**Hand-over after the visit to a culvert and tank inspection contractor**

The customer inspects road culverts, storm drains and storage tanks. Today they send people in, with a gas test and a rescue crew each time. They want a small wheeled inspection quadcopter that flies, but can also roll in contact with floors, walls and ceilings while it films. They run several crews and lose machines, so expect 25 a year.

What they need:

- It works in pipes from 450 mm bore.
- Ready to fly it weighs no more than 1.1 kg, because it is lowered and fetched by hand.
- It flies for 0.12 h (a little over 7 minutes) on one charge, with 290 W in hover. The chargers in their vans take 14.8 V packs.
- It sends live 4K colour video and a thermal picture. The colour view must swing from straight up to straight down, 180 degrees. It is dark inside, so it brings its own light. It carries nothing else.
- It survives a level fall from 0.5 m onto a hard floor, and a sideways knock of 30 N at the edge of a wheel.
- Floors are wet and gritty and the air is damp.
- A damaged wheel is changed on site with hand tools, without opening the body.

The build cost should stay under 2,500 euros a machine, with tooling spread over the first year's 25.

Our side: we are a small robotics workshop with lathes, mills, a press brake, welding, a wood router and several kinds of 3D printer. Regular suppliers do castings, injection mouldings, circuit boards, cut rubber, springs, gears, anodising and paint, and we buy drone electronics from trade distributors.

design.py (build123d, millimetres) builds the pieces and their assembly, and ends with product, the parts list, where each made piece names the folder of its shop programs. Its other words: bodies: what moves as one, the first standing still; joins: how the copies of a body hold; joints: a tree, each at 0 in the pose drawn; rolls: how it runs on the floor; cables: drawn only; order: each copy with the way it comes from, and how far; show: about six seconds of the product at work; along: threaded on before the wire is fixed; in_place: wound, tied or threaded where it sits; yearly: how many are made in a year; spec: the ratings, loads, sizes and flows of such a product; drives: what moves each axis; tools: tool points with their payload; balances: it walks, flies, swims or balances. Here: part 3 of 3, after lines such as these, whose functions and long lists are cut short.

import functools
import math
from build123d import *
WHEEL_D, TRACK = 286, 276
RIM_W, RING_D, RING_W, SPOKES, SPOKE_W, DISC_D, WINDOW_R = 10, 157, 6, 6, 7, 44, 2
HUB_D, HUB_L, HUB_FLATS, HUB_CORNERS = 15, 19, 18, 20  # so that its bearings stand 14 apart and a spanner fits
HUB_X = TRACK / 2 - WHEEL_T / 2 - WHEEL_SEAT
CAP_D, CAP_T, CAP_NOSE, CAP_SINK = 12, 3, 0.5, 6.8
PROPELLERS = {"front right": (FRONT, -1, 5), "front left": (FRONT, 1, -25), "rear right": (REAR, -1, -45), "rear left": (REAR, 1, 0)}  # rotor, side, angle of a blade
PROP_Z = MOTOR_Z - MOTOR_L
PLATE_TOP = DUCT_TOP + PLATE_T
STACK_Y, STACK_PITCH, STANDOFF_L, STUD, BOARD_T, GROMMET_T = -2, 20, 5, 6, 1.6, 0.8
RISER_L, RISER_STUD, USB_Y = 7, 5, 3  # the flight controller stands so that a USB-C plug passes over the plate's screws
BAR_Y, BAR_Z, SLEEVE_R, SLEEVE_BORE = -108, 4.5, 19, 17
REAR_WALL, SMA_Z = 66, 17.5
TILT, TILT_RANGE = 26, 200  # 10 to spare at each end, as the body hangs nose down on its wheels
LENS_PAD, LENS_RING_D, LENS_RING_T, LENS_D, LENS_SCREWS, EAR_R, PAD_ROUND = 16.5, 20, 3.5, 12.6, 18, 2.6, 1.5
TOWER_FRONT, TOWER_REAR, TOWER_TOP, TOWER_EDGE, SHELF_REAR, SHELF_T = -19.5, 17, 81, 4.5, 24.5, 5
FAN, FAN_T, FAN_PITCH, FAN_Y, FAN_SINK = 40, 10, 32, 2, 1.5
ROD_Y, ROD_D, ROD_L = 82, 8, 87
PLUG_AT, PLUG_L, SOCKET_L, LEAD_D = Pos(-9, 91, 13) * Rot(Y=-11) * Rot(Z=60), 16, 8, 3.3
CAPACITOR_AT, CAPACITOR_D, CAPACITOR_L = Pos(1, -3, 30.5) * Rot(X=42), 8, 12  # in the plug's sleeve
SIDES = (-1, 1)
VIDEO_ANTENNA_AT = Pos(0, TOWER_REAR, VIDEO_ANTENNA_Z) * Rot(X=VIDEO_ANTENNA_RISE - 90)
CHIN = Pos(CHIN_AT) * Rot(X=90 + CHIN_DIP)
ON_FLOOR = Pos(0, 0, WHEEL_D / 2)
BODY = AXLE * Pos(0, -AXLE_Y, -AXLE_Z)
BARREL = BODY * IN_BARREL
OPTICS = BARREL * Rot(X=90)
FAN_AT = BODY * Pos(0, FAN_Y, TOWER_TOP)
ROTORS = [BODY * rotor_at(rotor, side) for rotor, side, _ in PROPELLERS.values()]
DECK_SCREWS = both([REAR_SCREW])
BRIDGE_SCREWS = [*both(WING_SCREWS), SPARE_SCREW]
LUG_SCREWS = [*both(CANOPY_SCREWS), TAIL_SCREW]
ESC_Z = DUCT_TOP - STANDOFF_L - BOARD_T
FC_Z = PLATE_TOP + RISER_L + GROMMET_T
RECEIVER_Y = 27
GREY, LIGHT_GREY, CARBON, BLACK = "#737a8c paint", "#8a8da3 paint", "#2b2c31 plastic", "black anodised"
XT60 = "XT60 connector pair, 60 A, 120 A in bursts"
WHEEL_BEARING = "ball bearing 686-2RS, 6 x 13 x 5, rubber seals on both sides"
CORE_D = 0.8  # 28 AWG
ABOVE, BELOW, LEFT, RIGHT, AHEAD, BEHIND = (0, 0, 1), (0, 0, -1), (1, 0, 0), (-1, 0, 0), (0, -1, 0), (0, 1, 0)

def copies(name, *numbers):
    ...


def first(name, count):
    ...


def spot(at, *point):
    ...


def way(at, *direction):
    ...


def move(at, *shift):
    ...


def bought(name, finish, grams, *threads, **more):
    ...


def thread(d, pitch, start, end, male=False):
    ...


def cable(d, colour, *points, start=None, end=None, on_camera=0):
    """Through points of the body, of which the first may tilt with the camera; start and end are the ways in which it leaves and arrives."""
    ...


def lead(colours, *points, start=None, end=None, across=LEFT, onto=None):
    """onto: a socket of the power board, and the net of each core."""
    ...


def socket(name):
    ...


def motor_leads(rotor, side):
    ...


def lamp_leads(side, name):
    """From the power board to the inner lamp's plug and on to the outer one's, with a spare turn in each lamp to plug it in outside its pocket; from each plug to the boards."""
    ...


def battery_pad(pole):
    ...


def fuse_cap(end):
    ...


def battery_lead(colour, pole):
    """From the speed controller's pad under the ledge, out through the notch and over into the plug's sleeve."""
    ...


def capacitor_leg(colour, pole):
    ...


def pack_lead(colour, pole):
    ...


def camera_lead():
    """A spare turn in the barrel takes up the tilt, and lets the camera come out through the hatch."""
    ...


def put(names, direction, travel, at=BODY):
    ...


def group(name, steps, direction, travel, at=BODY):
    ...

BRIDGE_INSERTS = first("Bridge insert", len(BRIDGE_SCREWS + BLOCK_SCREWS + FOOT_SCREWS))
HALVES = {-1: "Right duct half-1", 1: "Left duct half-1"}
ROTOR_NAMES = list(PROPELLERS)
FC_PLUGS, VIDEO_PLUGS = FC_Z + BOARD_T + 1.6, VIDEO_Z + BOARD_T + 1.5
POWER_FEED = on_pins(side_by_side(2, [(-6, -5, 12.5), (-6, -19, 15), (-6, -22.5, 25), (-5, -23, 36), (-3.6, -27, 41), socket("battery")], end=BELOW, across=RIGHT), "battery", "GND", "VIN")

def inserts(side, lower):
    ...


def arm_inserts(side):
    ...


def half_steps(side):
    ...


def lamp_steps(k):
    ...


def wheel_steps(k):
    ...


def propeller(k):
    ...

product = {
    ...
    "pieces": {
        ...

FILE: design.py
        "Speed controller": bought("four-channel brushless speed controller 4 x 35 A, 3 to 6S, with current sensor", "#1c2430 plastic", 9),
        "Flight controller": bought("flight controller with gyroscopes, accelerometers, barometer and 5 V and 9 V regulators", "#1c3a6e plastic", 6),
        "Video transmitter": bought("digital 5.8 GHz IP video transmitter and 4K recorder with MIPI and USB camera inputs and heat sink, 9 V 6 W", "aluminium", 14),
        "Receiver": bought("2.4 GHz control receiver, 5 V", "#1f5a34 plastic", 1.5),
        "Video antenna": bought("5.8 GHz circularly polarised antenna on a semi-rigid stalk", "#25252d plastic", 4),
        "Rod antenna": bought("2.4 GHz hinged dipole antenna, SMA", "#1b1a22 plastic", 7, thread(6.35, 0.706, (0, REAR_WALL + 2.5 - ROD_Y, 0), (0, REAR_WALL + 8.5 - ROD_Y, 0))),
        "Antenna jack": bought("SMA bulkhead jack with pigtail", "brass", 2.5, thread(6.35, 0.706, (0, 0, 0), (0, 0, 10), True)),
        "Antenna nut": bought("SMA nut 1/4-36", "brass", 0.4, thread(6.35, 0.706, (0, 0, 0), (0, 0, 2))),
        "Battery": bought("lithium polymer pack 4S 14.8 V 2800 mAh 45C with balance lead", "#2b4a8c plastic", 285),
        "Battery strap": bought("hook-and-loop battery strap 15 x 200", "black fabric", 2, material="fabric", flexible=True),
        "Battery plug": bought(XT60, "#d8923c plastic", 1.3),
        "Battery socket": bought(XT60, "black plastic", 1.3),
        "Plug contact": bought(XT60, "brass", 1.1, material="brass"),
        "Socket contact": bought(XT60, "brass", 1.1, material="brass"),
        "Plug sleeve": bought("adhesive-lined heat-shrink sleeve 19 mm", "black rubber", 1.5, material="rubber"),
        "Capacitor": bought("low-ESR electrolytic capacitor 330 uF 35 V", "#8c8c9a plastic", 1.4),
        "Feed fuse": bought("wire-ended fuse 1.5 A 125 V, 2.4 x 7, in heat-shrink sleeve", "black plastic", 0.3),
        "Cable tie": bought("cable tie 2.5 x 100", "black plastic", 0.1, material="PA6", flexible=True),
        "Lamp plug": bought("two-way wire-to-wire connector pair, 1.25 mm pitch, 1 A", "white plastic", 0.15),
        "Standoff": bought("aluminium standoff M2 x 5 + 6, male-female", BLACK, 0.2, thread(2, 0.4, (0, 0, 0), (0, 0, -STUD), True), thread(2, 0.4, (0, 0, STANDOFF_L), (0, 0, 0.8)), material="aluminium 6061-T6"),
        "Long standoff": bought("aluminium standoff M2 x 7 + 5, male-female", BLACK, 0.25, thread(2, 0.4, (0, 0, 0), (0, 0, -RISER_STUD), True), thread(2, 0.4, (0, 0, RISER_L), (0, 0, 0.8)), material="aluminium 6061-T6"),
        "Grommet": bought("damping grommet M2 for a 3 mm hole", "blue rubber", 0.03, material="silicone"),
        "Bearing inner ring": {"bought": WHEEL_BEARING, "finish": "steel", "material": "steel"},
        "Bearing outer ring": {"bought": WHEEL_BEARING, "finish": "steel", "material": "steel"},
        "Cap screw": {"bought": "ISO10642 M3x10", "finish": "blackened steel"},
        "Block screw": {"bought": "ISO4762 M2x12", "finish": "stainless steel"},
        "Stop screw": {"bought": "ISO7380 M3x6", "finish": "stainless steel"},
        "Board nut": {"bought": "ISO4032 M2"},
        "Dowel": {"bought": "ISO2338 2x8"},
        **{name: {"bought": "INSERT M2x4"} for name in ("Insert M2", "Bridge insert")},
        "Arm insert": {"bought": "INSERT M2.5x4"},
        **{name: {"bought": "INSERT M3x4"} for name in ("Fan insert", "Stop insert")},
        "Arm screw": {"bought": "ISO7380 M2.5x6", "finish": "stainless steel"},
        "Fan screw": {"bought": "ISO7380 M3x12", "finish": "stainless steel"},
        "Lens screw": {"bought": "ISO4762 M1.6x12", "finish": "blackened steel"},
        **{name: {"bought": "ISO4762 M2x5", "finish": "stainless steel"} for name in ("Board screw", "Thermal screw")},
        **{name: {"bought": "ISO4762 M2x6", "finish": "stainless steel"} for name in ("Plate screw", "Horn screw", "Mount screw", "Tray screw")},
        **{name: {"bought": "ISO4762 M2x8", "finish": "stainless steel"} for name in ("Motor screw", "Propeller screw", "Canopy screw", "Bridge screw")},
        **{name: {"bought": "TAPPING 2.2x6.5"} for name in ("Servo screw", "Hatch screw", "Lamp screw")},
    },
    "bodies": {
        "body": list(HALVES.values()),
        **{f"{name} wheel": [f"Wheel-{k + 1}", f"Hub-{k + 1}", f"Hub nut-{k + 1}", *copies("Bearing outer ring", 2 * k + 1, 2 * k + 2)] for k, name in enumerate(("right", "left"))},
        **{f"{name} rotor": [f"Motor bell-{k + 1}", propeller(k), *copies("Propeller screw", 2 * k + 1, 2 * k + 2)] for k, name in enumerate(ROTOR_NAMES)},
        "camera": ["Barrel-1", "Servo horn-1", "Horn screw-1", "Camera-1", "Lens-1", "Lens ring-1", *first("Lens screw", 2), "Barrel hatch-1", "Hatch screw-1"],
        "fan": ["Fan rotor-1"],
    },
    # Motor, propeller and cap screws, hub nuts, board nuts and the focused lens are set with a threadlocker that is safe on plastics.
    # The block screws clamp the axle's sleeve between each block and its saddle; the collars locate it endwise. Sleeve and collars are bonded with toughened epoxy.
    "joins": [
        *[[name, HALVES[side], "press"] for side in SIDES for name in inserts(side, False) + inserts(side, True) + arm_inserts(side)],
        *[[name, "Axle bridge-1", "press"] for name in BRIDGE_INSERTS],
        *[[name, "Canopy-1", "press"] for name in first("Fan insert", 4)],
        *[[name, "Belly tray-1", "press"] for name in first("Stop insert", 2)],
        *[[name, HALVES[-1], "glue"] for name in first("Dowel", 2)],
        ["Pivot bush-1", HALVES[1], "press"],  # its flange is trapped between the bulkhead and the barrel
        *[[f"Bearing outer ring-{n}", f"Hub-{(n + 1) // 2}", "press"] for n in range(1, 5)],
        *[[name, "Axle rod-1", "glue"] for name in ["Axle sleeve-1", *first("Axle end", 2)]],
        *[[name, "Axle sleeve-1", "glue"] for name in first("Axle collar", 2)],
        *[[f"Lamp board-{n + 1}", f"Lamp core-{n // 4 + 1}", "glue"] for n in range(16)],
        *[[f"Lamp plug-{n}", f"Lamp core-{n}", "glue"] for n in range(1, 5)],
        ["Receiver-1", "Frame plate-1", "glue"],  # on foam tape
        ["Feed fuse-1", "Speed controller-1", "glue"],
        ["Cable tie-1", HALVES[1], "tie"],
        ["Video antenna-1", "Canopy-1", "glue"],
        ["Battery pad-1", "Belly tray-1", "glue"],
        *[[name, held, "tie"] for name in first("Battery strap", 2) for held in ("Battery-1", "Belly tray-1")],  # closed by hook and loop
        ["Plug sleeve-1", "Battery plug-1", "glue"],
        ["Plug sleeve-1", "Capacitor-1", "glue"],
    ],
    # The body's pitch is no joint of its own: the body swings in the four wheel bearings.
    "joints": [
        *[{"name": f"{name} wheel", "type": "hinge", "on": "body", "moves": f"{name} wheel", "at": spot(ON_FLOOR, side * TRACK / 2, 0, 0), "axis": [1, 0, 0]} for name, side in zip(("right", "left"), SIDES)],
        *[{"name": f"{name} rotor", "type": "hinge", "on": "body", "moves": f"{name} rotor", "at": spot(at, 0, 0, PROP_Z), "axis": way(BODY, *ABOVE)} for name, at in zip(ROTOR_NAMES, ROTORS)],
        {"name": "camera tilt", "type": "hinge", "on": "body", "moves": "camera", "at": spot(BARREL, 0, 0, 0), "axis": [-1, 0, 0], "range": [-TILT_RANGE / 2 - TILT, TILT_RANGE / 2 - TILT]},
        {"name": "fan", "type": "hinge", "on": "body", "moves": "fan", "at": spot(FAN_AT, 0, 0, FAN_T / 2), "axis": way(BODY, *ABOVE)},
    ],
    "drives": [
        *[{"joint": f"{name} rotor", "by": [f"Motor stator-{k + 1}", f"Motor bell-{k + 1}"], "rated": 0.03, "peak": 0.055, "speed": 198000} for k, name in enumerate(ROTOR_NAMES)],
        {"joint": "camera tilt", "by": ["Servo case-1", "Servo horn-1"], "rated": 0.05, "peak": 0.12, "speed": 500},
        {"joint": "fan", "by": ["Fan frame-1", "Fan rotor-1"], "rated": 0.0003, "peak": 0.0005, "speed": 27000},
    ],
    "tools": [{"on": "Lens-1", "at": spot(OPTICS, 0, 0, LENS_PAD + LENS_RING_T), "payload_kg": 0}],  # it carries nothing but its own cameras
    "balances": True,
    "rolls": {"along": [0, -1, 0], "wheels": [["right wheel", "Wheel-1"], ["left wheel", "Wheel-2"]]},
    # Rails
    #   Battery, 14 to 16.8 V, 20 A in hover, 55 A at full throttle, 72 A for the tenths of a second in which all four motors speed up:
    #     pack - XT60 with capacitor - 14 AWG pair - speed controller. As on all such craft this path has no fuse, whose opening would drop the machine.
    #     The XT60 is the isolator; the radio's disarm switch and loss of signal stop all four motors.
    #     The pack has no cut-out of its own: the flight controller watches its voltage and current, and it is charged off the machine, on a balancer.
    #   Motors, 7 A in hover, 18 A while speeding up: three 24 AWG leads from one channel of the speed controller; position from the windings, no brake.
    #   Flight controller: battery voltage, four motor commands and the current signal by an eight-way lead from the speed controller.
    #     9 V, 0.7 A and a serial port to the video transmitter; 5 V, 0.1 A and a serial port to the receiver; servo and lamp commands to the power board.
    #   Video transmitter: 4K camera by micro-coax through the hollow pivot, thermal camera by USB (5 V, ground, D+, D-) as a second stream, antenna by coax.
    #   Power board: battery voltage, 0.6 A, from the speed controller's pads; the 1.5 A fuse sits at the plus pad and guards the whole 28 AWG feed.
    #     10 V, 0.5 A, switched, to the left and right lamps (eight boards in parallel on each lead); 5 V, 0.4 A to the servo and the fan.
    #     Its JST GH sockets are keyed by their width: battery six ways, signals five, fan four, servo three, lamps two.
    "cables": [
        *[run(colour, pole) for run in (battery_lead, pack_lead, capacitor_leg) for colour, pole in zip(("black", "red"), SIDES)],
        *[phase for rotor, side, _ in PROPELLERS.values() for phase in motor_leads(rotor, side)],
        *lamp_leads(-1, "right lamps"),
        *lamp_leads(1, "left lamps"),
        *lead("black red white white white white yellow green", (0, -9.9, ESC_Z + BOARD_T + 1.6), (0, -1, 20.8), (0, 5, 26), (0, -1, 31.2), (0, -8.9, FC_Z - 1.6), start=BEHIND, end=AHEAD),  # speed controller to flight controller; its loop leaves the grommets free, and lets the board be lifted to plug it in
        cable(CORE_D, "red", battery_pad(1), (7, 9.8, 13.8), fuse_cap(1), start=(1, 0, -1), end=RIGHT),  # the fuse's own lead
        cable(CORE_D, "red", fuse_cap(-1), (-6.8, 3.5, 13), *POWER_FEED[1], start=RIGHT, end=BELOW),
        cable(CORE_D, "black", battery_pad(-1), (-5.6, 8.5, 12.3), (-5.4, 2.5, 12), *POWER_FEED[0], end=BELOW),
        *lead("black white yellow", (4, -16, FC_PLUGS), (4.5, -21, 37.5), (7, -28, 41.5), (11, -37, 41.5), socket("signals"), start=AHEAD, end=BELOW, onto=("signals", "GND", "SERVO_PWM", "LAMP_ON")),
        *lead("brown red orange", (-36.5, -92.3, BAR_Z), (-35, -85, 4.5), (-24, -77.5, 5), (-11, -75.5, 13), (-7.8, -76.5, 21), (-7.8, -76.5, 28), (-8.5, -76, 36), (-11, -68, 41), (-13, -61, 41), socket("servo"), start=BEHIND, end=BELOW, across=ABOVE, onto=("servo", "GND", "+5V", "SERVO_PWM")),
        *lead("black red", (-12, -2.4, TOWER_TOP), (-12, 2, 69), (-14, 8, 61), (-15, 0, 56), (-14, -9, 60), (-12, -15, 50), (-12, -24, 45), (-13, -37, 42), socket("fan"), start=BELOW, end=BELOW, onto=("fan", "GND", "+5V")),
        *lead("black red white yellow", (13.6, -2, FC_PLUGS), (17.8, -2, (FC_PLUGS + VIDEO_PLUGS) / 2), (14.1, -2, VIDEO_PLUGS), start=LEFT, end=RIGHT, across=BEHIND),  # flight controller to video transmitter
        *lead("black red white yellow", (0, 11.6, FC_PLUGS), (0, 16, 35.5), (0, RECEIVER_Y - 6.3, PLATE_TOP + 5), start=BEHIND, end=BELOW),  # flight controller to receiver
        cable(1.1, "grey", (0, RECEIVER_Y + 7.5, PLATE_TOP + 3), (0, 39.3, 25), (-1.5, 42, 18), (-1.5, 50, 15.5), (0, REAR_WALL - 7.5, SMA_Z), start=BEHIND, end=BEHIND),  # receiver to antenna jack
        cable(1.1, "grey", (0, 11.6, VIDEO_PLUGS), (4, 12.5, 50), (12, 8, 58), (11, -3, 63), (3, -3, 58), (0, 6, 54.6), (VIDEO_ANTENNA_AT * Pos(0, 0, -6)).position, start=ABOVE, end=(0, 1, 0.8)),  # video antenna
        camera_lead(),
        *lead("black red white green", (CHIN * Pos(0, 3, -12.5)).position, (0, -62, -4), (-3, -45, 8), (-9.5, -26, 14), (-9.5, -22.5, 24), (-11, -22, 35), (-15.5, -18.5, 43), (-17.5, -11, 45), (-17.3, -5, 44.6), (-14.1, -2, VIDEO_PLUGS), start=(0, 1, 0.4), end=LEFT),
    ],
    "order": [
        *half_steps(-1),
        put(first("Dowel", 2), LEFT, 12),
        {"group": "camera", "steps": [
            {"put": ["Servo mount-1"]},
            put(["Servo case-1", "Servo horn-1"], ABOVE, 20),
            put(first("Servo screw", 2), LEFT, 10),
            put("Barrel-1", LEFT, 12),
            put("Horn screw-1", LEFT, 75),  # through the hollow pivot
            put("Camera-1", BELOW, 30, OPTICS),
            put("Lens-1", ABOVE, 20, OPTICS),
            put("Lens ring-1", ABOVE, 10, OPTICS),
            put(first("Lens screw", 2), ABOVE, 15, OPTICS),
            put("Barrel hatch-1", BELOW, 10, OPTICS),
            put("Hatch screw-1", BELOW, 14, OPTICS),
        ]},
        {"put": ["@camera"], "path": [move(BODY, 5, 0, 0), move(BODY, 0, 0, -45)]},
        put(first("Mount screw", 2), BELOW, 16),
        put("Antenna jack-1", LEFT, 10),
        *group("left half", [*half_steps(1), put("Pivot bush-1", RIGHT, 50)], LEFT, 55),
        put("Antenna nut-1", BEHIND, 12),
        *[step for k in range(4) for step in lamp_steps(k)],
        put(first("Lamp screw", 4), BELOW, 10),
        # The frame is soldered, tested and coated on the bench; its battery plug goes down through the deck, and the leads up into their notch.
        *group("frame", [
            {"put": ["Frame plate-1"]},
            put(first("Motor spacer", 4), BELOW, 8),
            *[put([f"Motor base-{n}", f"Motor stator-{n}", f"Motor bell-{n}"], BELOW, 10) for n in range(1, 5)],
            put(first("Motor screw", 16), ABOVE, 12),
            put(first("Long standoff", 4) + copies("Standoff", 9, 10, 11, 12), ABOVE, 10),
            put(copies("Standoff", 1, 2, 3, 4) + copies("Board nut", 5, 6, 7, 8), BELOW, 10),
            put("Speed controller-1", BELOW, 12),
            put(first("Board nut", 4) + ["Feed fuse-1"], BELOW, 8),
            *group("flight controller", [{"put": ["Flight controller-1"]}, put(first("Grommet", 4), ABOVE, 6)], ABOVE, 10),
            put(copies("Standoff", 5, 6, 7, 8), ABOVE, 10),
            put(["Video transmitter-1", "Power board-1", "Receiver-1"], ABOVE, 15),
            put(first("Board screw", 8), ABOVE, 20),
        ], ABOVE, 35),
        put(first("Plate screw", len(DECK_SCREWS)) + first("Arm screw", 4), ABOVE, 12),
        *group("bridge", [{"put": ["Axle bridge-1"]}, put(BRIDGE_INSERTS[: len(BRIDGE_SCREWS)], ABOVE, 8), put(BRIDGE_INSERTS[len(BRIDGE_SCREWS) :], BELOW, 12)], BELOW, 32),
        put(first("Bridge screw", len(BRIDGE_SCREWS)), ABOVE, 12),
        *group("canopy", [
            {"put": ["Canopy-1"]},
            put(first("Fan insert", 4), ABOVE, 8),
            put("Video antenna-1", ABOVE, 15, BODY * VIDEO_ANTENNA_AT),
            put(["Fan frame-1", "Fan rotor-1"], ABOVE, 10),
            put(first("Fan screw", 4), ABOVE, 16),
        ], ABOVE, 35),
        put(first("Canopy screw", len(LUG_SCREWS)), ABOVE, 11),
        put("Rod antenna-1", BEHIND, 10),
        {"put": ["Cable tie-1"], "in_place": "tied"},
        *group("axle", [{"put": ["Axle rod-1"]}, put("Axle sleeve-1", LEFT, 210), put("Axle collar-1", RIGHT, 90), put("Axle collar-2", LEFT, 90), put("Axle end-1", RIGHT, 15), put("Axle end-2", LEFT, 15)], BELOW, 15),
        put(first("Axle block", 2), BELOW, 10),
        put(first("Block screw", 4), BELOW, 16),
        *group("belly", [{"put": ["Belly tray-1"]}, put(first("Stop insert", 2), BELOW, 8), {"put": ["Thermal camera-1"], "path": [move(BODY * CHIN, 0, 0, -4), move(BODY * CHIN, 0, -25, 0)]}, put(first("Thermal screw", 2), ABOVE, 8, BODY * CHIN)], BELOW, 15),
        put(first("Tray screw", 6), BELOW, 18),
        put(["Battery pad-1", *first("Battery stop", 2)], BELOW, 8),
        put(first("Stop screw", 2), BELOW, 14),
        *wheel_steps(0),
        *wheel_steps(1),
        put([propeller(k) for k in range(4)], BELOW, 25),
        put(first("Propeller screw", 8), BELOW, 16),
        put("Battery-1", BELOW, 15),
        {"put": first("Battery strap", 2), "in_place": "threaded"},
        # The capacitor is soldered on before the sleeve is shrunk, and the socket comes with the pack and is plugged in last
        *group("plug", [{"put": ["Battery plug-1", "Battery socket-1", *first("Plug contact", 2), *first("Socket contact", 2)]}, put("Plug sleeve-1", ABOVE, 12, BODY * PLUG_AT), put("Capacitor-1", ABOVE, 10, BODY * PLUG_AT * CAPACITOR_AT)], BEHIND, 20),
    ],
    "show": [
        {"move": {"fan": 720, "camera tilt": -TILT}, "light": True, "seconds": 1},
        {"move": {"roll": 300, "fan": 2160, **{f"{name} rotor": hand * 2160 for name, hand in zip(ROTOR_NAMES, (1, -1, -1, 1))}}, "seconds": 2, "steady": True},
        {"move": {"camera tilt": TILT_RANGE / 2 - TILT, "fan": 2880, **{f"{name} rotor": hand * 3240 for name, hand in zip(ROTOR_NAMES, (1, -1, -1, 1))}}, "seconds": 1},
        {"move": {"camera tilt": -TILT_RANGE / 2 - TILT, "fan": 3960, **{f"{name} rotor": hand * 4860 for name, hand in zip(ROTOR_NAMES, (1, -1, -1, 1))}}, "seconds": 1.5},
        {"move": {"roll": 0, "camera tilt": 0, "fan": 5040, **{f"{name} rotor": hand * 6480 for name, hand in zip(ROTOR_NAMES, (1, -1, -1, 1))}}, "seconds": 1.5},
    ],
    "spec": {
        "size": [2 * (HUB_X + HUB_L + CAP_T), WHEEL_D, WHEEL_D],
        "grams": 825,
        "volts": 14.8,
        "watts": 290,  # in hover
        "run_hours": 0.12,
        "loads": [
            {"on": "Wheel-2", "newtons": 30, "way": [-1, 0, 0], "at": [TRACK / 2, 0, RIM_W / 2]},  # a knock from the side
            *[{"on": f"Wheel-{k + 1}", "newtons": 240, "way": [0, 0, 1], "at": [side * TRACK / 2, 0, 0]} for k, side in enumerate(SIDES)],  # a level fall from half a metre
        ],
    },
}
